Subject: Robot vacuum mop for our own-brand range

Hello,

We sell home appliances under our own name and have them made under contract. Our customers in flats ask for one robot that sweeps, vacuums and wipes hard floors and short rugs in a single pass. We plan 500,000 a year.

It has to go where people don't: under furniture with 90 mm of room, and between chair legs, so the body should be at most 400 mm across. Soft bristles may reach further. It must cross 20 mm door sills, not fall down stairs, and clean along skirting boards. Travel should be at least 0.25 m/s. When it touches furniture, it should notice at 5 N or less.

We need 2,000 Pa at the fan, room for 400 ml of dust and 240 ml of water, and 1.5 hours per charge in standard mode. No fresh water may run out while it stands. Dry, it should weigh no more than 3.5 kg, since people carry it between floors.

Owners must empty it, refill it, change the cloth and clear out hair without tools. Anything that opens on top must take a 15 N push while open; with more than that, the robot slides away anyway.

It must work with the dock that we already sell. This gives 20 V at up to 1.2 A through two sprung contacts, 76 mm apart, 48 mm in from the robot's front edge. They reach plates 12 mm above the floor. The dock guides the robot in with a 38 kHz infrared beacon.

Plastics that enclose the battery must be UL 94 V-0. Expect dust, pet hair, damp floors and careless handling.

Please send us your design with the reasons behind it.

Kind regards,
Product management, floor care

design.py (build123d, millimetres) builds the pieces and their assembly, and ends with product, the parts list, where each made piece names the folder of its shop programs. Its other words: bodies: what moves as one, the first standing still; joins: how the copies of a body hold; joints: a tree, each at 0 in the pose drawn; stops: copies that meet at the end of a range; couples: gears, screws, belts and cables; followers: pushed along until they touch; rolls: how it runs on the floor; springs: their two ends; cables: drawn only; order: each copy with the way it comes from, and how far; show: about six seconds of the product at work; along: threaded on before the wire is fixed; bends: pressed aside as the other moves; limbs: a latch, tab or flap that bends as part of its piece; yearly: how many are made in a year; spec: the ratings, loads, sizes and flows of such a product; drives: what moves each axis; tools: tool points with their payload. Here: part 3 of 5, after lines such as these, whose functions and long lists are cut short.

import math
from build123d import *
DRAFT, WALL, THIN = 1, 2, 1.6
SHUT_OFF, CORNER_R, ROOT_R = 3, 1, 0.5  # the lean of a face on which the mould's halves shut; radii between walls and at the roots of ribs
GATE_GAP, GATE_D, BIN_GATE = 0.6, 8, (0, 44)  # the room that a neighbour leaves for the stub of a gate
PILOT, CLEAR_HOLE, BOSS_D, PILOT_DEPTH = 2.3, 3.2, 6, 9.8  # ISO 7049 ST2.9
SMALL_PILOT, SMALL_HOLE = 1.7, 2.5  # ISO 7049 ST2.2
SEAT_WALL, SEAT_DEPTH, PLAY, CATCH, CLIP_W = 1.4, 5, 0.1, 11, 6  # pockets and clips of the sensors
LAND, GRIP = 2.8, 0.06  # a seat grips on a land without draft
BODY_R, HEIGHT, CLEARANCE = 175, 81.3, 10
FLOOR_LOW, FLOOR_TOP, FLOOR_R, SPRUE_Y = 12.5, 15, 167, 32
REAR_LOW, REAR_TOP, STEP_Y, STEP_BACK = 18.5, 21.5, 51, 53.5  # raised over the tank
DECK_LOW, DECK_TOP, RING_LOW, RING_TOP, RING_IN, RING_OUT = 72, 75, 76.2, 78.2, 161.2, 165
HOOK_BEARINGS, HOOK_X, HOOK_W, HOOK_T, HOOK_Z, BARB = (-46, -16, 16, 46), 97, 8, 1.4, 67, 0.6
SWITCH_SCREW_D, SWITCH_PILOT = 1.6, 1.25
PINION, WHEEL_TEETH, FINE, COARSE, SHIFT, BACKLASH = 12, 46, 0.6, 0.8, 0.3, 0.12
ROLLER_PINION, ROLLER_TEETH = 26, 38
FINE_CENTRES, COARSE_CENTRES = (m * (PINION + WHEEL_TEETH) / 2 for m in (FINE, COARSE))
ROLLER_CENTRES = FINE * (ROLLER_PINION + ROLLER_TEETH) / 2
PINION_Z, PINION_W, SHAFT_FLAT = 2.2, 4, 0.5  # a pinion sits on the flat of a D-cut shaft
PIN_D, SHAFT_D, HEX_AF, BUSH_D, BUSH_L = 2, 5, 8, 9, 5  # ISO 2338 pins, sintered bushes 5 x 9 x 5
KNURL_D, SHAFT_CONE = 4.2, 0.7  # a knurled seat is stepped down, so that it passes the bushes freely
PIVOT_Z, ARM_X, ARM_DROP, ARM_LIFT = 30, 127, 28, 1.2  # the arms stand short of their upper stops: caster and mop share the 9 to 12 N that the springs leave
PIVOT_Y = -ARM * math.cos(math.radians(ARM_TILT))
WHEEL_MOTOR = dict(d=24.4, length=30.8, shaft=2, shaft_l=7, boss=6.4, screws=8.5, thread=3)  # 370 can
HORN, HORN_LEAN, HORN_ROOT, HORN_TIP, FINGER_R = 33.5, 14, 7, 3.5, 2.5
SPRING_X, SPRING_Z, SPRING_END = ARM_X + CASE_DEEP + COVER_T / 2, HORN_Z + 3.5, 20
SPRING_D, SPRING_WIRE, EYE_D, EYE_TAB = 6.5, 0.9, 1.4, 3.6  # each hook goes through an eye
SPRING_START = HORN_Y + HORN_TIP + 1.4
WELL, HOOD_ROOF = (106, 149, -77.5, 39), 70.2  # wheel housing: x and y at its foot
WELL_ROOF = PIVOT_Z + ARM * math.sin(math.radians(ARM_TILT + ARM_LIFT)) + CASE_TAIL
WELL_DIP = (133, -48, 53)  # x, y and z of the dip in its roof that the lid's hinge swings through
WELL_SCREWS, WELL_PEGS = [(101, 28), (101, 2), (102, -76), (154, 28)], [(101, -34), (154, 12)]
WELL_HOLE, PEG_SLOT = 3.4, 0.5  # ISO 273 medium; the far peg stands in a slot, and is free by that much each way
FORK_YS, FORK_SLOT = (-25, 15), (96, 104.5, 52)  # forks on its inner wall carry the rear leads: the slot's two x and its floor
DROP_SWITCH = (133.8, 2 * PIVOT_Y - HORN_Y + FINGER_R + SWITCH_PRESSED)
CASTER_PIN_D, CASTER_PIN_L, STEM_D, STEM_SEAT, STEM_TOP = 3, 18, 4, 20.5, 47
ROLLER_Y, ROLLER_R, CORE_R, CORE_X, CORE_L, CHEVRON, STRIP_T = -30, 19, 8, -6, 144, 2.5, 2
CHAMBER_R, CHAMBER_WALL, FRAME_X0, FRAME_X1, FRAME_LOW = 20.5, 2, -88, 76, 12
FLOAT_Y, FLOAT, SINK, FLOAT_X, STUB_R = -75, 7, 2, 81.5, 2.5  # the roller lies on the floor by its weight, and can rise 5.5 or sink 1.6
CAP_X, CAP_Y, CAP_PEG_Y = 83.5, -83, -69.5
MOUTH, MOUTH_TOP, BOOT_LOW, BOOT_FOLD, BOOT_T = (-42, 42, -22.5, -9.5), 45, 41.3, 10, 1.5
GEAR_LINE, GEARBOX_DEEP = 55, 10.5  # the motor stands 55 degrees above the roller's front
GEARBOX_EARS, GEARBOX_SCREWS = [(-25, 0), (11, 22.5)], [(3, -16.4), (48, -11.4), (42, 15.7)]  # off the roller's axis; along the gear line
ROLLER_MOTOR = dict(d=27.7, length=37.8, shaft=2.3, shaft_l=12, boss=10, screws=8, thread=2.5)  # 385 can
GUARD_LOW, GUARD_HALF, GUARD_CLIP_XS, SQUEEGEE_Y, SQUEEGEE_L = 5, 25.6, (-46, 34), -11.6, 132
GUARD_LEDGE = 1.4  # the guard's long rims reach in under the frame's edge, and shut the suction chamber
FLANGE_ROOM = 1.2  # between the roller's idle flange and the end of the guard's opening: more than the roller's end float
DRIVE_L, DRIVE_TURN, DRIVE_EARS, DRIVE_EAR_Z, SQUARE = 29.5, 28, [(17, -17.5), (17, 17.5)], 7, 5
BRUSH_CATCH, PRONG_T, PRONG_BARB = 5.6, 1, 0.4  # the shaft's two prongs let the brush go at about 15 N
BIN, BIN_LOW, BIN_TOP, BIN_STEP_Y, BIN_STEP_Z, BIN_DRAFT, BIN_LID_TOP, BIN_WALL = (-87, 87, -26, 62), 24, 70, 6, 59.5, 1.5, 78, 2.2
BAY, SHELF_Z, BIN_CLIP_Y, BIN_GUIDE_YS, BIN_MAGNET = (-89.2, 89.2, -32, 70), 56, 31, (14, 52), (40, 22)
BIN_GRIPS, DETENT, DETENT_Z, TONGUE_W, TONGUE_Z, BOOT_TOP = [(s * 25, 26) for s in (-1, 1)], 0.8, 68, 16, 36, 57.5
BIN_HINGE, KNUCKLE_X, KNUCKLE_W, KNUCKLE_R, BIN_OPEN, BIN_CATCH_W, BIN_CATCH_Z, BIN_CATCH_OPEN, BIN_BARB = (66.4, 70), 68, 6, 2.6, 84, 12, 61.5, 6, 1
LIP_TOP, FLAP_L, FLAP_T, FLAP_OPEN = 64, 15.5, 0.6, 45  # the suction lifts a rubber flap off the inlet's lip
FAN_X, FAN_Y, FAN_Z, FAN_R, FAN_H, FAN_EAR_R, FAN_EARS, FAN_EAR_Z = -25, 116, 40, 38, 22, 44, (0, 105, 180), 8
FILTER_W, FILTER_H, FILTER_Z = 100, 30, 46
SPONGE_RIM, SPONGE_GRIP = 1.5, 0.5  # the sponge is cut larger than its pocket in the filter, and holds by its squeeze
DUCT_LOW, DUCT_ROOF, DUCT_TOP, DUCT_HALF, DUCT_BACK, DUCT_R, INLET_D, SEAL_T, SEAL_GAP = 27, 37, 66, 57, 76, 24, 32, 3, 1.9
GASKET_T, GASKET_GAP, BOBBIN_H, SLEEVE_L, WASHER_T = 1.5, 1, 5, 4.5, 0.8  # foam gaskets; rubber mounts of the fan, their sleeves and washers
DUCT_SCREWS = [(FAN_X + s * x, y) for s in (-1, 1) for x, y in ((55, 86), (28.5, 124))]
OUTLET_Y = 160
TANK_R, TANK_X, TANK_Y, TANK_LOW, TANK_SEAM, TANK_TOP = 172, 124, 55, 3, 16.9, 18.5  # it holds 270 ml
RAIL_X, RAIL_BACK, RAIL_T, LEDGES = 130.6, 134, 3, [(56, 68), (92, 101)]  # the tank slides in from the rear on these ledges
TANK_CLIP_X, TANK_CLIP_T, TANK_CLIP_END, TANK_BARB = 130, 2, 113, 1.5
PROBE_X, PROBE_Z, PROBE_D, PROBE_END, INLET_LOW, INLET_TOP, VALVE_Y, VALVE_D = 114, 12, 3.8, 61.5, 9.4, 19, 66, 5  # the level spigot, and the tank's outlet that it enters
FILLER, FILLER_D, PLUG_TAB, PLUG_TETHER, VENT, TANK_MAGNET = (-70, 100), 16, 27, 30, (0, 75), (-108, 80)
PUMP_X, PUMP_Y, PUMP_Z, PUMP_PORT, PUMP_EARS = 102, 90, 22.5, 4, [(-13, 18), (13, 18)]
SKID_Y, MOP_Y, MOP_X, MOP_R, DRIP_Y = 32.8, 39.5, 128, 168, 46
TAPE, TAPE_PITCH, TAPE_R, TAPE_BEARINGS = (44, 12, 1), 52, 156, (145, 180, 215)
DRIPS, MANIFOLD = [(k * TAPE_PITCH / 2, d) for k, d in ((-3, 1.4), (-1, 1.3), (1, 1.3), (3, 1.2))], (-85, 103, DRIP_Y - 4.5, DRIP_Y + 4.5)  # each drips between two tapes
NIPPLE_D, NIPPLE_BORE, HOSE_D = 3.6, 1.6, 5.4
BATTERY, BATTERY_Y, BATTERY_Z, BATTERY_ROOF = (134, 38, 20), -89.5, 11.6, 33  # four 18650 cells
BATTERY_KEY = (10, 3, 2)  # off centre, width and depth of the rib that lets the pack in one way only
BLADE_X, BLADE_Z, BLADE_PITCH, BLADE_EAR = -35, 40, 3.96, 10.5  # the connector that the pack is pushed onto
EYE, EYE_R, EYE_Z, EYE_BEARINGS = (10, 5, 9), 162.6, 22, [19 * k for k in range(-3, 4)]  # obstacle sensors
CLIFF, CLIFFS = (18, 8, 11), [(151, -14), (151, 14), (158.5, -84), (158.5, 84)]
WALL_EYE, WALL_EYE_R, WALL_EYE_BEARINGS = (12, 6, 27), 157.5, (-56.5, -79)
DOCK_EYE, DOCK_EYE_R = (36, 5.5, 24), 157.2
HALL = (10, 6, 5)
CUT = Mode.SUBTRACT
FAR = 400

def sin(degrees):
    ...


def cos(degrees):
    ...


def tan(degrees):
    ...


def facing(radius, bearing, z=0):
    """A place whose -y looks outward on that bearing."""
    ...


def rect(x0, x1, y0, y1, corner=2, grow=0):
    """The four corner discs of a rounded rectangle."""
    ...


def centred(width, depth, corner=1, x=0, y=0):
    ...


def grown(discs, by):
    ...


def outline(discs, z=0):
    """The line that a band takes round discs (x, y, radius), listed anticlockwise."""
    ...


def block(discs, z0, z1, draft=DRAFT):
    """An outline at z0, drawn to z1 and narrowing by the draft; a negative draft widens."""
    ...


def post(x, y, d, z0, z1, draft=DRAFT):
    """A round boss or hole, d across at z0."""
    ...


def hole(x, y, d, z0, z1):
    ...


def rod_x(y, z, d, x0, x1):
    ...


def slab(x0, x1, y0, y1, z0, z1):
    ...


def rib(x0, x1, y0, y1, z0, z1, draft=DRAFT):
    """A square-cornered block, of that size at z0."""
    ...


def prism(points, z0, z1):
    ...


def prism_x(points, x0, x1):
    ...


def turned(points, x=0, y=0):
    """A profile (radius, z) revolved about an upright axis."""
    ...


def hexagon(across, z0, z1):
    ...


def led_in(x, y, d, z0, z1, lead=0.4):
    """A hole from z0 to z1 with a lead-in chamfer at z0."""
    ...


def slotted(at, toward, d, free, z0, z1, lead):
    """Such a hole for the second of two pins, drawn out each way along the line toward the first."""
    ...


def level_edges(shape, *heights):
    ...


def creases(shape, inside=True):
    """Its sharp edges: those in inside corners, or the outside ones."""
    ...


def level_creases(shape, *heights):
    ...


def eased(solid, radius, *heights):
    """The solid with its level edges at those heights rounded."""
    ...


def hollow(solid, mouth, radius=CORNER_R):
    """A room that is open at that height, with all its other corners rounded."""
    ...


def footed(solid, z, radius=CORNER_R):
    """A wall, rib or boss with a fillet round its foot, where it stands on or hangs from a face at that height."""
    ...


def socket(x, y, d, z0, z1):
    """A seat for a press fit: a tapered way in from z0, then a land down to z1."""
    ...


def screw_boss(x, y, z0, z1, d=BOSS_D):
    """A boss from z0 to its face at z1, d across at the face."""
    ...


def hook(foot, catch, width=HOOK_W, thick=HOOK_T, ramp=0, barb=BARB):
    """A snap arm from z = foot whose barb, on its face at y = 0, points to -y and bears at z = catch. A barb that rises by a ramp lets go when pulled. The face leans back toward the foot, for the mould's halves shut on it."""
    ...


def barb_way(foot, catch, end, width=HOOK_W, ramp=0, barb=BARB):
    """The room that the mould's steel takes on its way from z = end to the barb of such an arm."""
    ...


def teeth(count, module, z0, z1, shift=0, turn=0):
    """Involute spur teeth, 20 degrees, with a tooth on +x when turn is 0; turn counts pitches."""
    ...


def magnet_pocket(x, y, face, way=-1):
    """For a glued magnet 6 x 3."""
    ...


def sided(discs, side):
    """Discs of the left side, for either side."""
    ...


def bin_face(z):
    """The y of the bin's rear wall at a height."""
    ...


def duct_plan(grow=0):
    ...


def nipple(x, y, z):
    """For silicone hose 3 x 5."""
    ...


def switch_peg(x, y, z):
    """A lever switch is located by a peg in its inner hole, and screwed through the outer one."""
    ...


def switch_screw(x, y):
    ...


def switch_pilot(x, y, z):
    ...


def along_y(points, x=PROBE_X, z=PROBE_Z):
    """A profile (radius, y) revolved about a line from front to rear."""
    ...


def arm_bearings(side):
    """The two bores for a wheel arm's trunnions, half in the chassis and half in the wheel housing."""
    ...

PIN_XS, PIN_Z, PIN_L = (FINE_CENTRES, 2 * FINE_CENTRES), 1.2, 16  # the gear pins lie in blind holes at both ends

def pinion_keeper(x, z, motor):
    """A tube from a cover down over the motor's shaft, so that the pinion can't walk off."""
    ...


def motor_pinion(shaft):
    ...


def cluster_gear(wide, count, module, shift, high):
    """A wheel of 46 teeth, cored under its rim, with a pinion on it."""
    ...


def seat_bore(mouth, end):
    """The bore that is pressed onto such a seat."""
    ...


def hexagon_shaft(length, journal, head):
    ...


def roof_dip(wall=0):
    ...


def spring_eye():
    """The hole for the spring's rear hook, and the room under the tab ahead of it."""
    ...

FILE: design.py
def make_left_wheel_housing():
    roof, plan, hood = WELL_ROOF + WALL, rect(*WELL, 5), rect(WELL[0] + 0.6, ARM_X + 3.5, -30.5, 30.5, 4)
    under = WELL_ROOF - 2 * CORNER_R
    lean = HORN_LEAN - math.degrees(math.asin((HORN_ROOT - HORN_TIP) / HORN))
    stop = PIVOT_Y + (HORN_ROOT + (roof - PIVOT_Z) * sin(lean)) / cos(lean)
    with BuildPart() as housing:
        add([block(plan, PIVOT_Z, roof), footed(eased(block(hood, roof, HOOD_ROOF + THIN), CORNER_R + THIN, HOOD_ROOF + THIN), roof) & block(plan, PIVOT_Z, HEIGHT)])
        add(roof_dip(), mode=CUT)
        add([block([(x, y, 3.6), (x + (5.5 if x < ARM_X else -5.5), y, 3.4)], PIVOT_Z, PIVOT_Z + WALL, 0) for x, y in WELL_SCREWS + WELL_PEGS])
        left, right, floor = FORK_SLOT
        add([rib(left - 2, WELL[0] + 1.5, y - 1.1, y + 1.1, PIVOT_Z, WELL_ROOF + 1, 0.6) - rib(left, right, -FAR, FAR, floor, roof, -DRAFT) for y in FORK_YS])
        fillet([edge for edge in creases(housing.part) if edge.bounding_box().size.Z > HOOD_ROOF - roof + WALL], ROOT_R)
        add(switch_peg(*DROP_SWITCH, roof))
        lug = [(SPRING_END - 2.3, roof), (SPRING_END - 2.2, SPRING_Z + EYE_TAB / 2), (SPRING_END + 3, SPRING_Z + EYE_TAB / 2), (WELL[3] - WALL, roof)]
        add(prism_x(lug, 0, FAR) & rib(SPRING_X - 1.3, SPRING_X + 1.3, -FAR, FAR, roof, HOOD_ROOF))
        add([hollow(block(grown(plan, -WALL), PIVOT_Z, WELL_ROOF) - roof_dip(WALL), PIVOT_Z), hollow(block(grown(hood, -WALL), under, HOOD_ROOF), under), *spring_eye()], mode=CUT)
        add(screw_boss(*switch_screw(*DROP_SWITCH), WELL_ROOF, roof - 5.6, 3.6))
        add(switch_pilot(*DROP_SWITCH, roof), mode=CUT)
        add(arm_bearings(1), mode=CUT)
        add([slab(WELL_DIP[0] + 2.4, WELL[1] - 2.9, PIVOT_Y - 13, stop, under, roof)] + [hole(x, y, WELL_HOLE, PIVOT_Z, PIVOT_Z + WALL) for x, y in WELL_SCREWS]
            + [led_in(*WELL_PEGS[0], PIN_D + 0.1, PIVOT_Z, PIVOT_Z + WALL, 0.3), slotted(*WELL_PEGS[::-1], PIN_D + 0.1, PEG_SLOT, PIVOT_Z, PIVOT_Z + WALL, 0.3)], mode=CUT)
    return housing.part


def make_right_wheel_housing():
    with BuildPart() as housing:
        add(make_left_wheel_housing())
        mirror(about=Plane.YZ, mode=Mode.REPLACE)
    return housing.part


def make_wheel_spring():
    with BuildPart() as spring:
        with BuildSketch():
            Circle(SPRING_D / 2)
            Circle(SPRING_D / 2 - SPRING_WIRE, mode=CUT)
        extrude(amount=SPRING_END - SPRING_START)
    return spring.part


# ---------------------------------------------------------------- roller unit
# The gear case's own x runs from the roller's axis to the motor's, its z outward from the frame's end.
GEARBOX = Plane((FRAME_X1, ROLLER_Y, ROLLER_R), x_dir=(0, -cos(GEAR_LINE), sin(GEAR_LINE)), z_dir=(1, 0, 0))
MOTOR_AT = ROLLER_CENTRES + FINE_CENTRES
GEARBOX_PLAN = [(0, 0, 14.4), (ROLLER_CENTRES, 0, 17), (MOTOR_AT, 0, 14.6), (ROLLER_CENTRES, 0, 17)]
CHAMBER_OUT = CHAMBER_R + CHAMBER_WALL
CORE_X0, CORE_X1 = CORE_X - CORE_L / 2, CORE_X + CORE_L / 2
BLOCK_R, RIB_TOP, SHAFT_SEAT, SHAFT_HEAD, SHAFT_L = 6, 11, -4, 4, 16.3
SHAFT_TIP = 2.8  # the roller shaft's tip runs in the gear cover and is left plain; the knurl ends inside the gear
ROLLER_GEAR_Z, IDLER_PIN_Z, IDLER_PIN_L = WALL + 0.2, 0.9, 12


def on_gearbox(dy, dz):
    """A place off the roller's axis, in the gear case's own x and y."""
    return tuple(GEARBOX.to_local_coords(Vector(FRAME_X1, ROLLER_Y + dy, ROLLER_R + dz)))[:2]


def chamber(radius, x0, x1, way):
    """The trough round the roller: widest (way 1) or narrowest (way -1) at its axis."""
    drop = ROLLER_R - FRAME_LOW
    barrel = rod_x(ROLLER_Y, ROLLER_R, 2 * radius, x0, x1) & rib(x0, x1, -FAR, FAR, ROLLER_R, HEIGHT, 0.6)
    return barrel + rib(x0, x1, ROLLER_Y - radius, ROLLER_Y + radius, ROLLER_R, ROLLER_R - drop, way * DRAFT)


def frame_pilots():
    return [led_in(0, 0, PILOT, 0, -8.3, 0.3).moved(GEARBOX.location * Pos(*on_gearbox(*ear))) for ear in GEARBOX_EARS]


def make_roller_frame():
    arm_x = -FLOAT_X + 3.6
    with BuildPart() as frame:
        add(chamber(CHAMBER_OUT, FRAME_X0, FRAME_X1 + 1, 1))
        throat = rect(*MOUTH, 3, CHAMBER_WALL)  # up to the bin, with a lead-in for the boot's cuff
        add([block(throat, MOUTH_TOP - 1, ROLLER_R, -0.6), block(throat, MOUTH_TOP - 1, MOUTH_TOP, 40)])
        for way in (-1, 1):  # the right arm
            add(rib(arm_x - 1.4, arm_x + 1.4, FLOAT_Y - 4, ROLLER_Y - CHAMBER_R, ROLLER_R, ROLLER_R + way * 3.6))
        add(rod_x(FLOAT_Y, ROLLER_R, 2 * STUB_R, -FLOAT_X - 2.4, arm_x))
        add([rod_x(ROLLER_Y + dy, ROLLER_R + dz, 5.8, FRAME_X1 - 10, FRAME_X1) for dy, dz in GEARBOX_EARS])
        dy, dz = GEARBOX_EARS[1]
        add(rib(FRAME_X1 - 10, FRAME_X1, ROLLER_Y + dy - 2.9, ROLLER_Y + dy + 2.9, ROLLER_R + dz, ROLLER_R + 10, -0.6))
        for s in (-1, 1):  # eyes for the guard's clips
            eye = lambda x, w, y0, y1: slab(x - w, x + w, ROLLER_Y + s * y0, ROLLER_Y + s * y1, ROLLER_R, ROLLER_R + WALL)
            add([eye(x, 7.5, CHAMBER_R, GUARD_HALF + 2.6) - eye(x, 5.3, CHAMBER_OUT + 0.5, GUARD_HALF + 0.2) for x in GUARD_CLIP_XS])
        heel = ROLLER_Y + GUARD_HALF + 5
        sole = ROLLER_R + (FLOOR_TOP - ROLLER_R + (heel - FLOAT_Y) * sin(SINK)) / cos(SINK)
        for x in (CORE_X - 64, CORE_X + 64):  # feet that land on the chassis when the robot is lifted
            add([rib(x - 1.5, x + 1.5, ROLLER_Y + CHAMBER_R, heel, ROLLER_R, z) for z in (sole, ROLLER_R + 4)])
        add([hollow(chamber(CHAMBER_R, FRAME_X0 + WALL, FRAME_X1 - WALL, -1), FRAME_LOW), block(rect(*MOUTH, 3), MOUTH_TOP, FRAME_LOW, -0.6), slab(FRAME_X1, FAR, -FAR, FAR, 0, HEIGHT)], mode=CUT)
        for x, r in ((FRAME_X0 + 1, BLOCK_R + 0.1), (FRAME_X1 - 1, 6.9)):  # notches for the roller's bearings
            add(rod_x(ROLLER_Y, ROLLER_R, 2 * r, x - 3, x + 3) + rib(x - 3, x + 3, ROLLER_Y - r, ROLLER_Y + r, ROLLER_R, FRAME_LOW, -DRAFT), mode=CUT)
        add(frame_pilots(), mode=CUT)
    return frame.part


def make_roller_gear_case():
    deep, pivot = GEARBOX_DEEP, on_gearbox(FLOAT_Y - ROLLER_Y, 0)
    ears = [on_gearbox(*ear) for ear in GEARBOX_EARS]
    with BuildPart() as case:
        add(block(grown(GEARBOX_PLAN, 0.2), 0, deep))
        add([block([(*ear, 3.8), (10, 0, 7)], 0, WALL) for ear in ears] + [block([(*pivot, 3.6), (*ears[0], 3.6)], 0, WALL), post(*pivot, 6.8, WALL, 3.3), post(*pivot, 2 * STUB_R, 3.3, FLOAT_X + 2.4 - FRAME_X1, 0.6)])
        add([post(x, y, 5.2, 0, deep) for x, y in GEARBOX_SCREWS])
        add(hollow(block(grown(GEARBOX_PLAN, -1.7), deep, WALL), deep), mode=CUT)
        add([post(0, 0, 13, 0, WALL - BUSH_L), hole(ROLLER_CENTRES, 0, 5, WALL, WALL + 0.5)] + [hole(MOTOR_AT, s * ROLLER_MOTOR["screws"], 5.4, WALL, WALL + 0.5) for s in (-1, 1)])
        add([socket(0, 0, BUSH_D - GRIP, WALL - BUSH_L, WALL), led_in(ROLLER_CENTRES, 0, PIN_D - 0.02, WALL + 0.5, IDLER_PIN_Z, 0.2), hole(MOTOR_AT, 0, ROLLER_MOTOR["boss"] + 0.1, 0, WALL), post(*pivot, 2, 0, 6)]
            + [hole(MOTOR_AT, s * ROLLER_MOTOR["screws"], 2.8, 0, WALL + 0.5) for s in (-1, 1)] + [hole(*ear, CLEAR_HOLE, 0, WALL) for ear in ears]
            + [post(x, y, SMALL_PILOT + 0.1, deep, deep - 6, 0.6) + post(x, y, 2.2, deep, deep - 0.3, 45) + post(x, y, 2.2, 0, deep - 7.2) for x, y in GEARBOX_SCREWS], mode=CUT)
    return case.part


def make_roller_gear_cover():
    low, top = GEARBOX_DEEP, GEARBOX_DEEP + 1.8
    with BuildPart() as cover:
        add([block(GEARBOX_PLAN, low, top, 0)] + [hole(x, y, 5.4, low, top) for x, y in GEARBOX_SCREWS] + [post(x, 0, d, top, top + high, 10) for x, d, high in ((ROLLER_CENTRES, 5.2, 1.8), (MOTOR_AT, 6, 1.2))] + [pinion_keeper(MOTOR_AT, low, ROLLER_MOTOR)])
        add([led_in(0, 0, KNURL_D + 0.15, low, top, 0.3), led_in(ROLLER_CENTRES, 0, PIN_D + 0.05, low, IDLER_PIN_Z + IDLER_PIN_L + 0.2, 0.2), post(MOTOR_AT, 0, ROLLER_MOTOR["shaft"] + 0.7, low, top + 0.1)] + [hole(x, y, SMALL_HOLE, low, top) for x, y in GEARBOX_SCREWS], mode=CUT)
    return cover.part


def make_roller_pinion():
    return motor_pinion(ROLLER_MOTOR["shaft"])


def make_roller_idler():
    return cluster_gear(3, ROLLER_PINION, FINE, 0, 7.5)


def make_roller_gear():
    face = GEARBOX_DEEP - ROLLER_GEAR_Z - GATE_GAP
    with BuildPart() as gear:
        add([teeth(ROLLER_TEETH, FINE, 4, face, 0, 0.5), post(0, 0, 8.8, 4, 0)])
        add([turned([(4.5, face), (9, face), (8.9, 5.8), (4.6, 5.8)]), seat_bore(0, face)], mode=CUT)
    return gear.part


def make_roller_shaft():
    return hexagon_shaft(SHAFT_L, ROLLER_GEAR_Z - SHAFT_SEAT, SHAFT_HEAD)


def make_felt_washer():
    with BuildPart() as washer:
        with BuildSketch():
            Circle(6.5)
            Circle(SHAFT_D / 2 + 0.1, mode=CUT)
        extrude(amount=1)
    return washer.part


def chevron(wide, z0, z1, draft=0):
    """A shallow V along the roller, standing on its +z side."""
    line = [(-CORE_L / 2, -CHEVRON), (0, CHEVRON), (CORE_L / 2, -CHEVRON)]
    ring = lambda z, w: Wire.make_polygon([(x, y - w, z) for x, y in line] + [(x, y + w, z) for x, y in reversed(line)])
    return Solid.make_loft([ring(z0, wide / 2 + (z1 - z0) * tan(draft)), ring(z1, wide / 2)], ruled=True)


def core_bore(side):
    return post(0, 0, 12.4, side * CORE_L / 2, side, 0.55).moved(Rot(0, 90, 0))


def make_roller_core():
    with BuildPart() as core:
        Cylinder(CORE_R, CORE_L, rotation=(0, 90, 0))
        add([(chevron(STRIP_T + 2.4, 5, RIB_TOP, DRAFT) - chevron(STRIP_T, CORE_R + 0.2, RIB_TOP)).moved(Rot(a, 0, 0)) for a in range(0, 360, 90)])
        add([core_bore(s) for s in (-1, 1)], mode=CUT)
    return core.part


def make_roller_blade():
    with BuildPart() as blade:
        add(chevron(STRIP_T, CORE_R + 0.2, ROLLER_R))
        Cylinder(ROLLER_R, CORE_L, rotation=(0, 90, 0), mode=Mode.INTERSECT)
    return blade.part


def make_bristle_strip():
    with BuildPart() as strip:
        add(make_roller_blade())
        add([prism([(x - 0.9, RIB_TOP + 0.5), (x + 0.9, RIB_TOP + 0.5), (x + 0.1, ROLLER_R), (x - 0.1, ROLLER_R)], -9, 9).moved(Rot(90, 0, 0)) for x in range(-66, 67, 6)], mode=CUT)
    return strip.part


ROLLER_END = [(4.4, -5), (5.9, -5), (6.15, -4.5), (6.2, 0), (RIB_TOP + 1, 0), (RIB_TOP + 1, WALL)]  # spigot and flange


def make_drive_end():
    with BuildPart() as end:
        with BuildSketch(Plane.XZ):
            Polygon(*ROLLER_END, (6.5, WALL), (6.4, 5.5), (0, 5.5), (0, 0), (4.3, 0), align=None)
        revolve(axis=Axis.Z)
        add([hexagon(HEX_AF + 0.08, WALL, 5.5), turned([(0, 4.5), (4, 4.5), (5, 5.5), (0, 5.5)])], mode=CUT)
    return end.part


def make_idle_end():
    with BuildPart() as end:
        with BuildSketch(Plane.XZ):
            Polygon(*ROLLER_END, (2.5, WALL), (2.43, 8.6), (2, 9), (0, 9), (0, 7.5), (0.9, 7.5), (1, 0), (4.3, 0), align=None)
        revolve(axis=Axis.Z)
    return end.part


def make_roller_bearing():
    """Its z runs inward from the frame's outer face, its x downward."""
    with BuildPart() as bearing:
        add(block([(0, 0, BLOCK_R), (ROLLER_R - FRAME_LOW - 1, 1 - BLOCK_R, 1), (ROLLER_R - FRAME_LOW - 1, BLOCK_R - 1, 1)], 0, CORE_X0 - WALL - 0.3 - FRAME_X0, 0.6))
        add(led_in(0, 0, 5.2, CORE_X0 - WALL - 0.3 - FRAME_X0, 0), mode=CUT)
        add([post(4, s * 3.5, 2.2, 0, 6) for s in (-1, 1)], mode=CUT)
    return bearing.part


GUARD_CLIPS = [Location((x, ROLLER_Y + s * (GUARD_HALF + 0.1), 0), (0, 0, 90 + 90 * s)) for x in GUARD_CLIP_XS for s in (-1, 1)]
GUARD_CATCH, GUARD_CLIP_W = ROLLER_R + WALL - PLAY, 10


def guard_tray(inset, ledge=0):
    y0, y1, x0, x1 = ROLLER_Y - GUARD_HALF, ROLLER_Y + GUARD_HALF, FRAME_X0 - WALL, FRAME_X1
    upper, lower = rect(x0, x1, y0 + ledge, y1 - ledge, 3, -inset), rect(x0 + 8, x1 - 5, y0 + 8, y1 - 3, 3, -inset * 0.4)
    return Solid.make_loft([outline(lower, GUARD_LOW + inset), outline(upper, FRAME_LOW - 1.5 + inset * 0.4), outline(upper, FRAME_LOW)], ruled=True)

def make_roller_guard():
    with BuildPart() as guard:
        add(guard_tray(0))
        add(guard_tray(2.4, GUARD_LEDGE) + block(rect(CORE_X0 - WALL - FLANGE_ROOM, FRAME_X1 - 7, ROLLER_Y - 15.5, ROLLER_Y + 15.5, 2), GUARD_LOW, FRAME_LOW, -DRAFT), mode=CUT)
        with Locations(*GUARD_CLIPS):
            add(hook(FRAME_LOW, GUARD_CATCH, GUARD_CLIP_W, 1.1, BARB))  # each lets go at about 8 N
            add(barb_way(FRAME_LOW, GUARD_CATCH, GUARD_LOW, GUARD_CLIP_W, BARB), mode=CUT)
        add(rib(FRAME_X0 - WALL, FRAME_X0 - 0.1, ROLLER_Y - 5, ROLLER_Y + 5, FRAME_LOW, ROLLER_R - 3))  # keeps the roller's bearing in
        add(rib(FRAME_X0 - 1, FRAME_X0 + 4, ROLLER_Y - 1, ROLLER_Y + 1, FRAME_LOW, GUARD_LOW + 1, -DRAFT) & guard_tray(0))  # and this pad carries it
        add([rib(x - 1, x + 1, ROLLER_Y + s * 22 - 2, ROLLER_Y + s * 22 + 2, FRAME_LOW, GUARD_LOW + 1, -DRAFT) & guard_tray(0) for x in (-70, CORE_X, 58) for s in (-1, 1)])  # pads under the frame's edge
        add(slab(CORE_X - SQUEEGEE_L / 2, CORE_X + SQUEEGEE_L / 2, SQUEEGEE_Y - 0.75, SQUEEGEE_Y + 0.75, 0, GUARD_LOW + 2.4), mode=CUT)
    return guard.part


SQUEEGEE = [(0.4, 0), (0.65, GUARD_LOW - 1.2), (1.15, GUARD_LOW), (0.75, GUARD_LOW), (0.75, GUARD_LOW + 2.4), (1.6, GUARD_LOW + 2.4), (1.6, GUARD_LOW + 3.4)]  # a head above the guard and a barb below
SQUEEGEE += [(-y, z) for y, z in reversed(SQUEEGEE)]


def make_squeegee():
    with BuildPart() as strip:
        with BuildSketch(Plane.YZ):
            Polygon(*SQUEEGEE, align=None)
        extrude(amount=SQUEEGEE_L / 2, both=True)
    return strip.part


def make_pivot_cap():
    with BuildPart() as cap:
        add(block([(0, 0, 3.6), (0, CAP_PEG_Y - CAP_Y, 3)], 0, 2.4, 0))
        add([hole(0, 0, CLEAR_HOLE, 0, 2.4), led_in(0, CAP_PEG_Y - CAP_Y, PIN_D + 0.1, 0, 2.4, 0.3)], mode=CUT)
    return cap.part


def boot_skin(inset):
    """One wide fold of bellows, 0.8 thick, which a lift of 3 mm at the roller shuts with about 1 N. The cuff is stretched onto the throat, and bonded there."""
    cuff, neck, middle = CHAMBER_WALL - 0.3 + BOOT_T, 2.43, (MOUTH_TOP - 1 + SHELF_Z - WALL) / 2
    rows = [(BOOT_LOW, cuff), (MOUTH_TOP - 1, cuff), (middle - 0.6, BOOT_FOLD), (middle + 0.6, BOOT_FOLD), (SHELF_Z - WALL, neck), (SHELF_Z, neck)]  # height, and how far outside the throat's bore
    return Solid.make_loft([outline(rect(*MOUTH, 3, grow - inset), z) for z, grow in rows], ruled=True)


def make_duct_boot():  # 40 Shore A
    with BuildPart() as boot:
        add([boot_skin(0), block(rect(*MOUTH, 3, 6), SHELF_Z, BOOT_TOP, 0)])
        add([boot_skin(BOOT_T), block(rect(*MOUTH, 3, 0.9), SHELF_Z, BOOT_TOP, 0)], mode=CUT)
    return boot.part


def make_mouth_seal():  # soft foam with a skin, which pushes the bin up with under 3 N
    with BuildPart() as seal:
        add(block(rect(*MOUTH, 3, 3.3), 0, -SEAL_T, 0))
        add(block(rect(*MOUTH, 3, 0.2), 0, -SEAL_T, 0), mode=CUT)
    return seal.part


# ---------------------------------------------------------------- bin, filter and fan duct
BIN_FLANGE, LID_SEAT, BIN_CORNER = 1.4, BIN_TOP + GASKET_GAP, BIN_WALL / 2
GRIP_DEEP, GRIP_WALL = 11, 1.8  # the lid's finger wells
FILTER_PLACE = Location((FAN_X, bin_face(FILTER_Z), FILTER_Z), (-BIN_DRAFT, 0, 0)) * Rot(-90, 0, 0)  # its z points out of the bin's rear wall


def bin_body(inset):
    low, step_z, step_y = BIN_LOW + inset, BIN_STEP_Z + inset, BIN_STEP_Y + inset
    body = block(rect(*BIN, 5, -inset), BIN_TOP, low, BIN_DRAFT)
    body -= prism_x([(step_y, step_z), (step_y + (step_z - low) * tan(BIN_DRAFT), low), (-FAR, low), (-FAR, step_z)], -FAR, FAR)
    return body.fillet(BIN_CORNER + inset, creases(body))


def filter_window(z0, z1, grow=0):
    return block(grown(centred(FILTER_W, FILTER_H, 4), grow), z0, z1, 0)


def air_window(y0, y1, grow=0):
    """The same opening as a side core forms it, square to y."""
    return filter_window(y0, y1, grow).moved(Location((FAN_X, bin_face(FILTER_Z), FILTER_Z + BIN_WALL / 2 * tan(BIN_DRAFT)), (-90, 0, 0)))


def knuckles(x0, x1, z0, z1):
    """One knuckle of each hinge, with its web to the flange between two heights."""
    y, z = BIN_HINGE
    return [rod_x(y, z, 2 * KNUCKLE_R, s * x0, s * x1) + slab(s * x0, s * x1, BIN[3] + 1, y, z0, z1) + slab(s * x0, s * x1, y - KNUCKLE_R, y, min(z, z0), z1) for s in (-1, 1)]


def hinge_bores(d, x0, x1):
    return [led_in(0, 0, d, s * x1, s * x0, 0.3).moved(Location((0, *BIN_HINGE), (0, 90, 0))) for s in (-1, 1)]


def make_dust_bin():
    wall, edge = BAY[1] - (DECK_TOP + 0.5 - DETENT_Z) * tan(BIN_DRAFT), BIN[1] + BIN_FLANGE
    detent = [(BIN[1] - 1, BIN_TOP), (edge - 0.8, BIN_TOP), (wall + DETENT, DETENT_Z), (BIN[1] - 1, DETENT_Z - 8)]  # ramped over its whole top
    with BuildPart() as tub:
        add([eased(bin_body(0), BIN_CORNER + WALL, BIN_LOW), block(rect(*BIN, 5, BIN_FLANGE), BIN_TOP, BIN_TOP - WALL, 0)])
        add([prism([(s * x, z) for x, z in detent], -BIN_CLIP_Y - 4, 4 - BIN_CLIP_Y).moved(Rot(90, 0, 0)) for s in (-1, 1)])  # the two let go at about 7 N
        add(knuckles(KNUCKLE_X - KNUCKLE_W - 1, KNUCKLE_X, BIN_TOP - WALL, BIN_TOP))
        add(rib(-BIN_CATCH_W / 2, BIN_CATCH_W / 2, BIN[2] - BIN_FLANGE, BIN[2] + 1, BIN_TOP, BIN_CATCH_Z, 0.6))  # the lid's catch goes under this pad
        add([hollow(bin_body(BIN_WALL), BIN_TOP, BIN_CORNER), *hinge_bores(PIN_D + 0.04, KNUCKLE_X - KNUCKLE_W + 0.2, KNUCKLE_X)], mode=CUT)
        add([block(rect(*MOUTH, 3, 1.3), BIN_STEP_Z + 1, LIP_TOP), hole(*BIN_MAGNET, 9, BIN_LOW + BIN_WALL, BIN_LOW + BIN_WALL + 3.2)])  # the flap lies on this lip
        add([block(rect(*MOUTH, 3, -0.2), BIN_STEP_Z, LIP_TOP, -DRAFT), air_window(-4, 1, GASKET_GAP), magnet_pocket(*BIN_MAGNET, BIN_LOW + BIN_WALL + 3.2)], mode=CUT)
    return tub.part


FLAP_Y, FLAP_W = BIN[2] + BIN_WALL + (BIN_TOP - LIP_TOP) * tan(BIN_DRAFT), MOUTH[1] - MOUTH[0] + 2
FLAP = [(0, 0), (FLAP_L, 0), (FLAP_L, FLAP_T), (1, FLAP_T), (1 - 5 * tan(BIN_DRAFT), 5), (-5 * tan(BIN_DRAFT), 5)]  # its upright edge is bonded to the bin's front wall


def make_inlet_flap():
    with BuildPart() as flap:
        with BuildSketch(Plane.YZ):
            with Locations((FLAP_Y, LIP_TOP)):
                Polygon(*FLAP, align=None)
        extrude(amount=FLAP_W / 2, both=True)
    return flap.part


BIN_CATCH = Location((0, BIN[2] - BIN_FLANGE - 0.1, 0), (0, 0, 180))


def finger_well(x, y, wall=0):
    return block(grown(centred(22, 26, 7.5, x, y), wall), BIN_LID_TOP - wall, BIN_LID_TOP - GRIP_DEEP - wall, 3)


def make_bin_lid():
    top = LID_SEAT + BIN_WALL
    with BuildPart() as lid:
        add([block(rect(*BIN, 5, BIN_FLANGE), LID_SEAT, top, 0), block(rect(*BIN, 5, -1), top, BIN_LID_TOP, 8)])
        add(block(rect(*BIN, 5, -2.8), LID_SEAT, BIN_LID_TOP - BIN_WALL, 8), mode=CUT)
        add([finger_well(x, y, GRIP_WALL) for x, y in BIN_GRIPS])
        add([finger_well(x, y) for x, y in BIN_GRIPS], mode=CUT)
        fillet(level_edges(lid.part, BIN_LID_TOP, BIN_LID_TOP - GRIP_DEEP - GRIP_WALL), BIN_CORNER + GRIP_WALL)
        fillet(level_edges(lid.part, BIN_LID_TOP - BIN_WALL, BIN_LID_TOP - GRIP_DEEP), BIN_CORNER)
        fillet(level_creases(lid.part, top), BIN_CORNER)
        add(knuckles(KNUCKLE_X + 0.2, KNUCKLE_X + KNUCKLE_W, LID_SEAT, BIN_HINGE[1] + KNUCKLE_R))
        add(hinge_bores(PIN_D + 0.2, KNUCKLE_X + 0.2, KNUCKLE_X + KNUCKLE_W), mode=CUT)
        with Locations(BIN_CATCH):  # one catch; a thumb under its tip frees it with about 10 N
            add([slab(-BIN_CATCH_W / 2 - 4, BIN_CATCH_W / 2 + 4, -1, 2, LID_SEAT, top), hook(LID_SEAT, BIN_CATCH_Z, BIN_CATCH_W, 1.2, barb=BIN_BARB)])
            add(barb_way(LID_SEAT, BIN_CATCH_Z, top + BIN_CORNER, BIN_CATCH_W, barb=BIN_BARB), mode=CUT)
    return lid.part


def make_bin_gasket():  # soft foam with a skin
    with BuildPart() as gasket:
        add(block(rect(*BIN, 5, 0.3), 0, -GASKET_T, 0))
        add(block(rect(*BIN, 5, -2.8), 0, -GASKET_T, 0), mode=CUT)
    return gasket.part


def make_filter_sponge():
    with BuildPart() as sponge:
        add(filter_window(0, 4, SPONGE_GRIP - SPONGE_RIM))
    return sponge.part


def make_filter_seal():
    with BuildPart() as seal:
        add(filter_window(0, SEAL_T, 4))
        add(filter_window(0, SEAL_T, -1), mode=CUT)
    return seal.part


def duct_bodies(inset):
    """The flat passage under the fan, and the riser behind the filter."""
    riser = rect(FAN_X - DUCT_HALF, FAN_X + DUCT_HALF, bin_face(DUCT_LOW) + SEAL_GAP, DUCT_BACK, 3, -inset * 0.95)
    return block(duct_plan(-inset * 0.95), DUCT_LOW, DUCT_ROOF - inset, BIN_DRAFT), block(riser, DUCT_LOW, DUCT_TOP - inset, BIN_DRAFT)


def make_fan_duct():
    with BuildPart() as duct:
        passage, riser = duct_bodies(0)
        add([passage, footed(riser & slab(-FAR, FAR, -FAR, FAR, DUCT_ROOF, HEIGHT), DUCT_ROOF) & block(duct_plan(), DUCT_LOW, DUCT_TOP, BIN_DRAFT)])
        add([block([(x, y, 3.8), (x + math.copysign(6, FAN_X - x), y - 3, 3.8)], DUCT_LOW, DUCT_LOW + 3, 0) for x, y in DUCT_SCREWS])
        add([hollow(room, DUCT_LOW) for room in duct_bodies(WALL)], mode=CUT)
        add([hole(FAN_X, FAN_Y, INLET_D, DUCT_LOW, DUCT_ROOF), air_window(0, 6, -1)] + [hole(x, y, CLEAR_HOLE, DUCT_LOW, DUCT_ROOF) for x, y in DUCT_SCREWS], mode=CUT)
    return duct.part


def make_duct_gasket():
    with BuildPart() as gasket:
        add(block(duct_plan(0.5), 0, GASKET_T, 0))
        add(block(duct_plan(-2.6), 0, GASKET_T, 0), mode=CUT)
    return gasket.part


def make_inlet_seal():
    with BuildPart() as seal:
        with BuildSketch():
            Circle(INLET_D / 2 + 7)
            Circle(INLET_D / 2, mode=CUT)
        extrude(amount=4.5)
    return seal.part


def make_exhaust_foam():
    with BuildPart() as foam:
        with BuildSketch():
            RectangleRounded(56, 26, 2)
        extrude(amount=10)
    return foam.part


# ---------------------------------------------------------------- tank and mop
TAPES = [Pos(k * TAPE_PITCH, DRIP_Y) for k in range(-2, 3)] + [facing(TAPE_R, b) for b in TAPE_BEARINGS]  # five hold the cloth's whole front edge
TANK_FLOOR, TAPE_ROOF, PLUG_SEAT, PLUG_T = TANK_LOW + THIN, TANK_LOW + 2 * TAPE[2], TANK_TOP - 1.7, 1.5
SKID = [(SKID_Y, 7.4), (MOP_Y - 1.6, 1.8), (MOP_Y - 0.5, 1.8), (MOP_Y - 0.4, TAPE_ROOF), (TANK_Y + 1, TAPE_ROOF), (TANK_Y + 1, TANK_SEAM), (TANK_Y, TANK_SEAM), (TANK_Y - 0.2, TAPE_ROOF + THIN),
        (SKID_Y + 3.4, TAPE_ROOF + THIN), (SKID_Y + 1.2, 8.4)]


def tank_body(z0, z1, inset=0, draft=DRAFT, half_width=TANK_X):
    return post(0, 0, 2 * (TANK_R - inset), z0, z1, draft) & rib(inset - half_width, half_width - inset, TANK_Y + inset, FAR, z0, z1, draft)


def tank_clip(side):
    """An arm along the tank's flank, with a barb that drops in ahead of the rear ledge, and two ridges for the thumb."""
    x, top, catch = TANK_CLIP_X, TANK_SEAM - 0.5, LEDGES[1][0]
    plans = [rect(x - TANK_CLIP_T, x, TANK_Y, TANK_CLIP_END, 0.5), rect(TANK_X - 1, x - 0.2, TANK_Y + 0.2, TANK_Y + 2.8, 0.5), *(rect(x - 1, x + 1.2, y - 1.8, y - 0.2, 0.5) for y in (TANK_CLIP_END, TANK_CLIP_END - 4))]
    barb = [(x - 0.8, catch - 8, 0.3), (RAIL_X + TANK_BARB - 0.3, catch - 0.3, 0.3), (x - 0.8, catch - 0.3, 0.3)]
    return [block(sided(plan, side), top, TANK_LOW, 0.6) for plan in plans] + [block(sided(barb, side), top, top - 4, 0.6)]


def lip_ends():
    return rib(0.5 - TANK_CLIP_X, TANK_CLIP_X - 0.5, 0, FAR, TANK_SEAM, 0, SHUT_OFF)


def outlet_hole():
    return along_y([(0, TANK_Y - 1), (3, TANK_Y - 1), (3, TANK_Y + THIN + 0.5), (0, TANK_Y + THIN + 0.5)])


def make_tank():
    pocket = centred(TAPE[0] + 1, TAPE[1] + 1)
    with BuildPart() as tank:
        add(tank_body(TANK_SEAM, TANK_LOW))
        add(hollow(tank_body(TANK_SEAM, TANK_FLOOR, THIN), TANK_SEAM, THIN / 2), mode=CUT)
        lip = prism_x(SKID, -FAR, FAR)
        add(lip.fillet(THIN / 2, creases(lip)) & lip_ends())  # this lip carries the front tapes, behind a skid that lifts it over sills
        add([footed(rib(x - 0.75, x + 0.75, 70, y, TANK_FLOOR, TANK_SEAM), TANK_FLOOR, ROOT_R) for x, y in ((-95, 113), (-15, 140), (45, 135), (95, 113))])  # baffles
        add(tank_clip(-1) + tank_clip(1))
        with Locations(*TAPES[5:]):  # the rear tapes lie in pockets, so that the cloth bears all over
            add(block(grown(pocket, THIN), TANK_FLOOR, TAPE_ROOF + THIN))
            add(block(pocket, TAPE_ROOF, TANK_LOW, -DRAFT), mode=CUT)
        add([post(x, DRIP_Y, 7, TAPE_ROOF + THIN, TAPE_ROOF, 30) for x, d in DRIPS] + [outlet_hole()], mode=CUT)
    return tank.part


def plug_plans(grow=0):
    """The plug's cap with its pull tab, and its tether."""
    x, y = FILLER
    return [grown([(x, y, 11.5), (x + PLUG_TAB - 5, y, 5)], grow), grown([(x, y, 2.5), (x, y + PLUG_TETHER, 3.5)], grow)]


def finger_dish(wall=0):
    x, y = FILLER
    floor = PLUG_SEAT - 5 - wall
    return eased(block(grown([(x + PLUG_TAB - 4, y, 10), (x + PLUG_TAB + 9, y, 10)], wall), PLUG_SEAT, floor, 20), CORNER_R + wall, floor)


def make_tank_top():
    x, y = FILLER
    with BuildPart() as top:
        add(tank_body(TANK_SEAM, TANK_TOP, 0, 0, RAIL_BACK - 0.5))  # its flanges run in the chassis's rails
        add(prism_x([(TANK_Y, TANK_TOP - 1), (TANK_Y + 1.5, TANK_TOP), (TANK_Y, TANK_TOP)], -FAR, FAR), mode=CUT)
        tongue = tank_body(TANK_SEAM, TANK_SEAM - 1, THIN + 0.15, 5)
        add(tongue.fillet(THIN / 2, tongue.edges().filter_by(lambda edge: edge.length < WALL)) - tank_body(TANK_SEAM, TANK_SEAM - 1, THIN + 1.35, 0))  # the tongue locates it for welding
        add([block(plan, TANK_SEAM, PLUG_SEAT - THIN, 5) for plan in plug_plans(2.2)] + [finger_dish(THIN + 0.2)])
        add(footed(post(*TANK_MAGNET, 9.6, TANK_SEAM, TANK_TOP - 3.2 - THIN, 5), TANK_SEAM, ROOT_R))  # the magnet lies in a dry pocket
        add(block(grown([(x + PLUG_TAB - 4, y, 10), (x + PLUG_TAB + 9, y, 10)], THIN + 0.2), PLUG_SEAT, TANK_SEAM, 0))
        add([block(plan, PLUG_SEAT, TANK_TOP, -5) for plan in plug_plans(0.5)] + [finger_dish(), block([(x + PLUG_TAB - 4, y, 10), (x + PLUG_TAB + 9, y, 10)], PLUG_SEAT, TANK_TOP, -5)], mode=CUT)
        add([hole(x, y, FILLER_D, TANK_LOW, TANK_TOP), hole(x, y + PLUG_TETHER, 3, TANK_LOW, TANK_TOP), magnet_pocket(*TANK_MAGNET, TANK_TOP), hole(*VENT, 3, TANK_LOW, TANK_TOP), hole(*VENT, 12, TANK_TOP - 0.4, TANK_TOP)], mode=CUT)
    return top.part


def make_tank_plug():
    r, under = FILLER_D / 2, PLUG_SEAT - THIN
    with BuildPart() as plug:
        add([block(plan, PLUG_SEAT, PLUG_SEAT + PLUG_T, 0) for plan in plug_plans()])  # a fingertip goes under the tab and peels it out
        add(turned([(r - 1.8, PLUG_SEAT), (r + 0.25, PLUG_SEAT), (r + 0.25, under - 0.1), (r + 0.6, under - 0.6), (r - 0.6, under - 2.9), (r - 1.8, under - 2.9)], *FILLER))
        add(turned([(0, PLUG_SEAT), (1.6, PLUG_SEAT), (1.6, under), (2.2, under - 0.2), (1, under - 2.4), (0, under - 2.4)], FILLER[0], FILLER[1] + PLUG_TETHER))
    return plug.part


def outlet_bores():
    """The outlet's level bore, which grips the chassis's spigot, and the upright one for the valve."""
    r = PROBE_D / 2 - 0.3
    return [along_y([(0, STEP_BACK), (r + 1, STEP_BACK), (r, STEP_BACK + 1.4), (r, VALVE_Y - 2), (0, VALVE_Y - 2)]), hole(PROBE_X, VALVE_Y, VALVE_D - 0.1, TANK_FLOOR, PROBE_Z + r + 0.2)]


def make_tank_outlet():
    face, back = TANK_Y, TANK_Y + THIN + 0.2
    with BuildPart() as elbow:
        add(along_y([(0, STEP_BACK + 0.3), (3.3, STEP_BACK + 0.3), (3.8, face - 0.1), (3.2, face), (3.2, back), (3.7, back), (3.7, back + 1.2), (3, back + 2), (3, VALVE_Y), (0, VALVE_Y)]))
        add(hole(PROBE_X, VALVE_Y, VALVE_D + 2.6, TANK_FLOOR + 1.4, PROBE_Z + 3.3))
        add(outlet_bores(), mode=CUT)
    return elbow.part


def make_manifold():
    low, top = FLOOR_TOP - 0.5, FLOOR_TOP + 4
    with BuildPart() as manifold:
        add([block(rect(*MANIFOLD, 4), low, top), nipple(PUMP_X - PUMP_PORT, DRIP_Y, top)])
        add([block(rect(*MANIFOLD, 4, -1.8), low, top - 1.8), hole(PUMP_X - PUMP_PORT, DRIP_Y, NIPPLE_BORE, low, top + 8)], mode=CUT)
    return manifold.part


def make_mop_pad():
    with BuildPart() as pad:
        with BuildSketch() as plan:
            Circle(MOP_R)
            with Locations((0, MOP_Y)):
                Rectangle(2 * MOP_X, FAR, align=(Align.CENTER, Align.MIN), mode=Mode.INTERSECT)
            fillet(plan.vertices(), 2)
        extrude(amount=TANK_LOW)
    return pad.part


# ---------------------------------------------------------------- bought parts
def pan_screw(d, length, head, high, point):
    with BuildPart() as screw:
        with BuildSketch(Plane.XZ):
            Polygon((0, -length), (0.1 * d if point else 0.38 * d, -length), (d / 2, (0.8 if point else 0.12) * d - length), (d / 2, 0), (head / 2, 0), (head / 2, 0.55 * high), (0.33 * head, high), (0, high), align=None)
        revolve(axis=Axis.Z)
        add([slab(-a * d, a * d, -b * d, b * d, 0.4 * high, high) for a, b in ((0.45, 0.1), (0.1, 0.45))], mode=CUT)
    return screw.part


def make_screw():
    return pan_screw(2.9, 9.5, 5.5, 2.4, True)


def make_long_screw():
    return pan_screw(2.9, 13, 5.5, 2.4, True)


def make_small_screw():
    return pan_screw(2.2, 6.5, 4.2, 1.8, True)


def make_switch_screw():
    return pan_screw(SWITCH_SCREW_D, 10, 3, 1.3, True)


def make_wheel_motor_screw():
    return pan_screw(3, 5, 5.6, 2.4, False)


def make_roller_motor_screw():
    return pan_screw(2.5, 5, 5, 2.1, False)


def pin(d, length, bore=0, edge=None):
    edge = edge or d / 10
    with BuildPart() as part:
        with BuildSketch(Plane.XZ):
            Polygon((bore / 2, 0), (d / 2 - edge, 0), (d / 2, edge), (d / 2, length - edge), (d / 2 - edge, length), (bore / 2, length), align=None)
        revolve(axis=Axis.Z)
    return part.part


def make_gear_pin():
    return pin(PIN_D, PIN_L)


def make_idler_pin():
    return pin(PIN_D, IDLER_PIN_L)


def make_caster_pin():
    return pin(CASTER_PIN_D, CASTER_PIN_L)


def make_hinge_pin():
    return pin(PIN_D, 2 * KNUCKLE_W)


def make_bush():
    return pin(BUSH_D, BUSH_L, SHAFT_D + 0.04, 0.3)


def make_magnet():
    return pin(6, 3, 0, 0.2)


def make_caster_magnet():
    return pin(12, 2, 6, 0.2)


def make_outlet_valve():
    """It stands on z = 0 with its strainer down."""
    return pin(VALVE_D, 5, 2, 0.3)


def make_vent_patch():
    with BuildPart() as patch:
        Cylinder(5.5, 0.3, align=(Align.CENTER, Align.CENTER, Align.MIN))
    return patch.part


def can_motor(m, encoder):
    back = -m["length"]
    with BuildPart() as motor:
        with BuildSketch(Plane.XZ):
            Polygon((0, 1.8), (m["boss"] / 2, 1.8), (m["boss"] / 2, 0), (m["d"] / 2 - 0.8, 0), (m["d"] / 2, -0.8), (m["d"] / 2, back + 4), (m["d"] / 2 - 0.4, back + 4), (m["d"] / 2 - 0.4, back), (0, back), align=None)
        revolve(axis=Axis.Z)
        if encoder:  # Hall board with its plug
            add([hole(0, 0, m["d"] - 1, back - 0.8, back - 2), hole(0, 0, 7, back, back - 1), slab(-4.5, 4.5, 7, 10.6, back - 2, back - 5.6), slab(-2, 2, -10, -7.6, back - 2, back - 5)])
        else:
            add([hole(0, 0, m["boss"], back, back - 2.5)] + [slab(s * 9 - 0.2, s * 9 + 0.2, -1.4, 1.4, back, back - 5) for s in (-1, 1)])
        add([hole(0, 0, m["shaft"] + 0.04, 2, back - 3 if encoder else back)] + [hole(0, s * m["screws"], m["thread"], 0, -3.6) for s in (-1, 1)], mode=CUT)
    return motor.part


def can_rotor(m, encoder):
    back = -m["length"]
    with BuildPart() as rotor:
        add(hole(0, 0, m["shaft"], m["shaft_l"], back - 5 if encoder else back + 0.1))
        add(slab(m["shaft"] / 2 - SHAFT_FLAT, 2, -2, 2, PINION_Z, m["shaft_l"]), mode=CUT)
        if encoder:  # magnet disc
            add(hole(0, 0, 13, back - 2.2, back - 5.2))
    return rotor.part


def make_wheel_motor():
    return can_motor(WHEEL_MOTOR, True)


def make_wheel_rotor():
    return can_rotor(WHEEL_MOTOR, True)


def make_roller_motor():
    return can_motor(ROLLER_MOTOR, False)


def make_roller_rotor():
    return can_rotor(ROLLER_MOTOR, False)


def make_brush_drive():
    with BuildPart() as drive:
        add([block([(0, 0, 11.2), (DRIVE_L, 0, 13.8)], 0, 15), hole(0, 0, 10, 0, FLOOR_LOW - FLOOR_TOP), hole(DRIVE_L, 0, 24.4, 15, 33), hole(DRIVE_L, 0, 6, 33, 34.5)])
        add([block([(*DRIVE_EARS[0], 3.4), (*DRIVE_EARS[1], 3.4)], DRIVE_EAR_Z, DRIVE_EAR_Z + WALL, 0)] + [slab(DRIVE_L - 1.2, DRIVE_L + 1.2, s * 8 - 0.2, s * 8 + 0.2, 33, 36) for s in (-1, 1)])
        add([hole(x, y, CLEAR_HOLE, 0, 15) for x, y in DRIVE_EARS] + [hole(0, 0, 7.3, -3, 2), hole(0, 0, 18.2, 2, 6.2)], mode=CUT)
    return drive.part


def make_brush_output():
    """Its square end is a fork, whose two prongs snap through the brush's hub."""
    r, catch, end = SQUARE / 2, BRUSH_CATCH - PLAY - FLOOR_TOP, BRUSH_CATCH - 1.6 - FLOOR_TOP
    prong = [(r, -3.1), (r, catch), (r + PRONG_BARB, catch - PRONG_BARB), (r + PRONG_BARB, catch - 0.6), (r - 0.4, end), (r - PRONG_T, end), (r - PRONG_T, -3.4)]
    with BuildPart() as output:
        add([hole(0, 0, 18, 2.1, 6.1), hole(0, 0, 7.2, 2.1, -3.1), prism(prong + [(-x, z) for x, z in reversed(prong)], -r, r).moved(Rot(90, 0, 0)) & hole(0, 0, 7.2, -3.1, end)])
    return output.part


def make_fan():
    mouth = (-FAN_X - 11, -FAN_X + 11, 0, OUTLET_Y - FAN_Y)
    with BuildPart() as fan:
        with BuildSketch(Plane.XZ):
            Polygon((0, 0), (FAN_R - 4, 0), (FAN_R, 4), (FAN_R, FAN_H - 4), (FAN_R - 4, FAN_H), (24, FAN_H), (23, FAN_H + 2), (0, FAN_H + 2), align=None)
        revolve(axis=Axis.Z)
        add(slab(*mouth, 1, FAN_H - 1))
        add([block([(0, 0, 8), (FAN_EAR_R * cos(a), FAN_EAR_R * sin(a), 4.8)], FAN_EAR_Z, FAN_EAR_Z + 1.5, 0) for a in FAN_EARS])
        add([hole(0, 0, 42, FAN_H + 2, FAN_H + 3.6), block([(15 * cos(a), 15 * sin(a), 3.5) for a in (30, 150, 270)], FAN_H + 3.6, FAN_H + 5, 0), slab(14, 19, -12, -2, FAN_H + 3.6, FAN_H + 8)])  # driver board, bearing plate, plug
        add([hole(0, 0, 2 * FAN_R - 6, WALL, FAN_H - WALL), hole(0, 0, INLET_D - 2, 0, WALL), slab(mouth[0] + 1.5, mouth[1] - 1.5, 0, mouth[3], 2.5, FAN_H - 2.5), hole(0, 0, 3.06, FAN_H - 3, FAN_H + 1.1), hole(0, 0, 6.1, FAN_H + 1, FAN_H + 3.1)]
            + [hole(FAN_EAR_R * cos(a), FAN_EAR_R * sin(a), 6, 0, FAN_H) for a in FAN_EARS], mode=CUT)
    return fan.part


def make_impeller():
    with BuildPart() as impeller:
        add([hole(0, 0, 58, 12, 13.2), hole(0, 0, 22, 13.2, FAN_H - WALL - 0.1), hole(0, 0, 3, 13, FAN_H + 1.5), hole(0, 0, 6, FAN_H + 1.05, FAN_H + 3), post(0, 0, 10, 12, 6, 25)])
        with PolarLocations(0, 9):
            add(prism([(13, 0), (20, 9), (21, 19), (20, 19.4), (19, 9.4), (12.2, 0.6)], 3, 12))
    return impeller.part


def make_fan_mount():
    with BuildPart() as mount:
        with BuildSketch(Plane.XZ):
            Polygon((2, 0), (4.2, 0), (4.2, 1.75), (3, 1.75), (3, 3.25), (4.2, 3.25), (4.2, BOBBIN_H), (2, BOBBIN_H), align=None)
        revolve(axis=Axis.Z)
    return mount.part


def make_fan_sleeve():
    return pin(4, SLEEVE_L, 3.1, 0.1)


def make_fan_washer():
    return pin(9, WASHER_T, CLEAR_HOLE, 0.1)


def make_pump():
    with BuildPart() as pump:
        add([block(rect(-8.5, 8.5, -5, 13, 2), 0, 17, 0), hole(0, 8.5, 15.5, -13, -33).moved(Rot(90, 0, 0)), block([(*PUMP_EARS[0], 3.4), (*PUMP_EARS[1], 3.4)], 7, 9, 0)])
        add([nipple(s * PUMP_PORT, 0, 17) for s in (-1, 1)] + [slab(s * 4 - 0.2, s * 4 + 0.2, 33, 35.5, 7.5, 9.5) for s in (-1, 1)])
        add([hole(x, y, CLEAR_HOLE, 0, 17) for x, y in PUMP_EARS] + [hole(s * PUMP_PORT, 0, NIPPLE_BORE, 12, 25) for s in (-1, 1)] + [slab(-5.5, 5.5, -3, 3, 8, 13)], mode=CUT)
    return pump.part


def hose(start, end, top):
    """An upside-down U of silicone hose from one nipple to another."""
    a, b = Vector(start), Vector(end)
    with BuildPart() as tube:
        with BuildLine() as way:
            FilletPolyline(a, (a.X, a.Y, top), (b.X, b.Y, top), b, radius=11)
        with BuildSketch(Plane(a)):
            Circle(HOSE_D / 2)
            Circle(NIPPLE_D / 2, mode=CUT)
        sweep(path=way.wire())
    return tube.part


def make_suction_hose():
    return hose((PROBE_X, DRIP_Y, INLET_TOP + 0.5), (PUMP_X + PUMP_PORT, PUMP_Y, PUMP_Z + 17.5), 59)


def make_feed_hose():
    return hose((PUMP_X - PUMP_PORT, PUMP_Y, PUMP_Z + 17.5), (PUMP_X - PUMP_PORT, DRIP_Y, FLOOR_TOP + 4.5), 59)


def make_filter():
    with BuildPart() as cartridge:
        add([filter_window(0, -12), filter_window(-BIN_WALL, -BIN_WALL - 1.5, 3)])
        add([filter_window(-9, -12, -SPONGE_RIM), filter_window(0, -9, -2.5)], mode=CUT)
        ridges = [(-FILTER_W / 2 + 2 + 2 * k, -1 - 7.6 * (k % 2)) for k in range(49)]
        add(prism(ridges + [(x, z + 0.7) for x, z in reversed(ridges)], 2 - FILTER_H / 2, FILTER_H / 2 - 2).moved(Rot(90, 0, 0)) & filter_window(0, -9, -2))  # pleats
    return cartridge.part


def make_filter_band():
    with BuildPart() as band:
        add(filter_window(0, -BIN_WALL, GASKET_T))
        add(filter_window(0, -BIN_WALL), mode=CUT)
    return band.part


def blades(z0, z1):
    return [slab(k * BLADE_PITCH - 0.4, k * BLADE_PITCH + 0.4, -1.5, 1.5, z0, z1) for k in (-1, 0, 1)]


def make_battery_connector():
    face = BATTERY_Z + BATTERY[2] - BLADE_Z
    with BuildPart() as connector:
        add([block(centred(14, 6, 0.5), 1.5, face + 0.5, 0), block([(-BLADE_EAR, 0, 2.6), (BLADE_EAR, 0, 2.6)], 0, 1.5, 0), *blades(face - 4, 4.8)])
        add([hole(s * BLADE_EAR, 0, SMALL_HOLE, 0, 1.5) for s in (-1, 1)], mode=CUT)
    return connector.part


def make_battery():
    with BuildPart() as pack:
        with BuildSketch(Plane.YZ):
            with Locations((0, BATTERY[2] / 2)):
                RectangleRounded(BATTERY[1], BATTERY[2], 5)
        extrude(amount=BATTERY[0] / 2, both=True)
        add([Pos(BLADE_X, 0) * slot for slot in blades(BATTERY[2] - 4.6, BATTERY[2])], mode=CUT)
        off, wide, deep = BATTERY_KEY
        add(slab(BATTERY[0] / 2 - deep, BATTERY[0], off - wide / 2 - 0.5, off + wide / 2 + 0.5, 0, BATTERY[2]), mode=CUT)  # the keyway in its end cap
    return pack.part


def sensor(size, lenses, z, notch_z):
    """A boxed sensor on z = 0, with lenses toward -y at that height, and a notch in its back for a clip."""
    with BuildPart() as part:
        Box(*size, align=(Align.CENTER, Align.CENTER, Align.MIN))
        add([hole(x, z, 3.4, 0, size[1] / 2 + 0.8).moved(Rot(90, 0, 0)) for x in lenses])
        add(slab(-CLIP_W / 2 - 0.3, CLIP_W / 2 + 0.3, size[1] / 2 - 1, size[1], notch_z, notch_z + 3), mode=CUT)
    return part.part


def make_obstacle_sensor():
    return sensor(EYE, (-2.4, 2.4), 5.5, FLOOR_TOP + CATCH - EYE_Z)


def make_wall_sensor():
    return sensor(WALL_EYE, (-3, 3), 8, WALL_EYE[2] - CATCH - 3)


def make_dock_receiver():
    return sensor(DOCK_EYE, (-13.5, -4.5, 4.5, 13.5), 5.5, DOCK_EYE[2] - CATCH - 3)


def make_cliff_sensor():
    with BuildPart() as pod:
        Box(*CLIFF, align=(Align.CENTER, Align.CENTER, Align.MIN))
        add([hole(s * 4, 0, 5, 0, -2) for s in (-1, 1)])
    return pod.part


def make_hall_sensor():
    with BuildPart() as hall:
        Box(*HALL, align=(Align.CENTER, Align.CENTER, Align.MIN))
    return hall.part
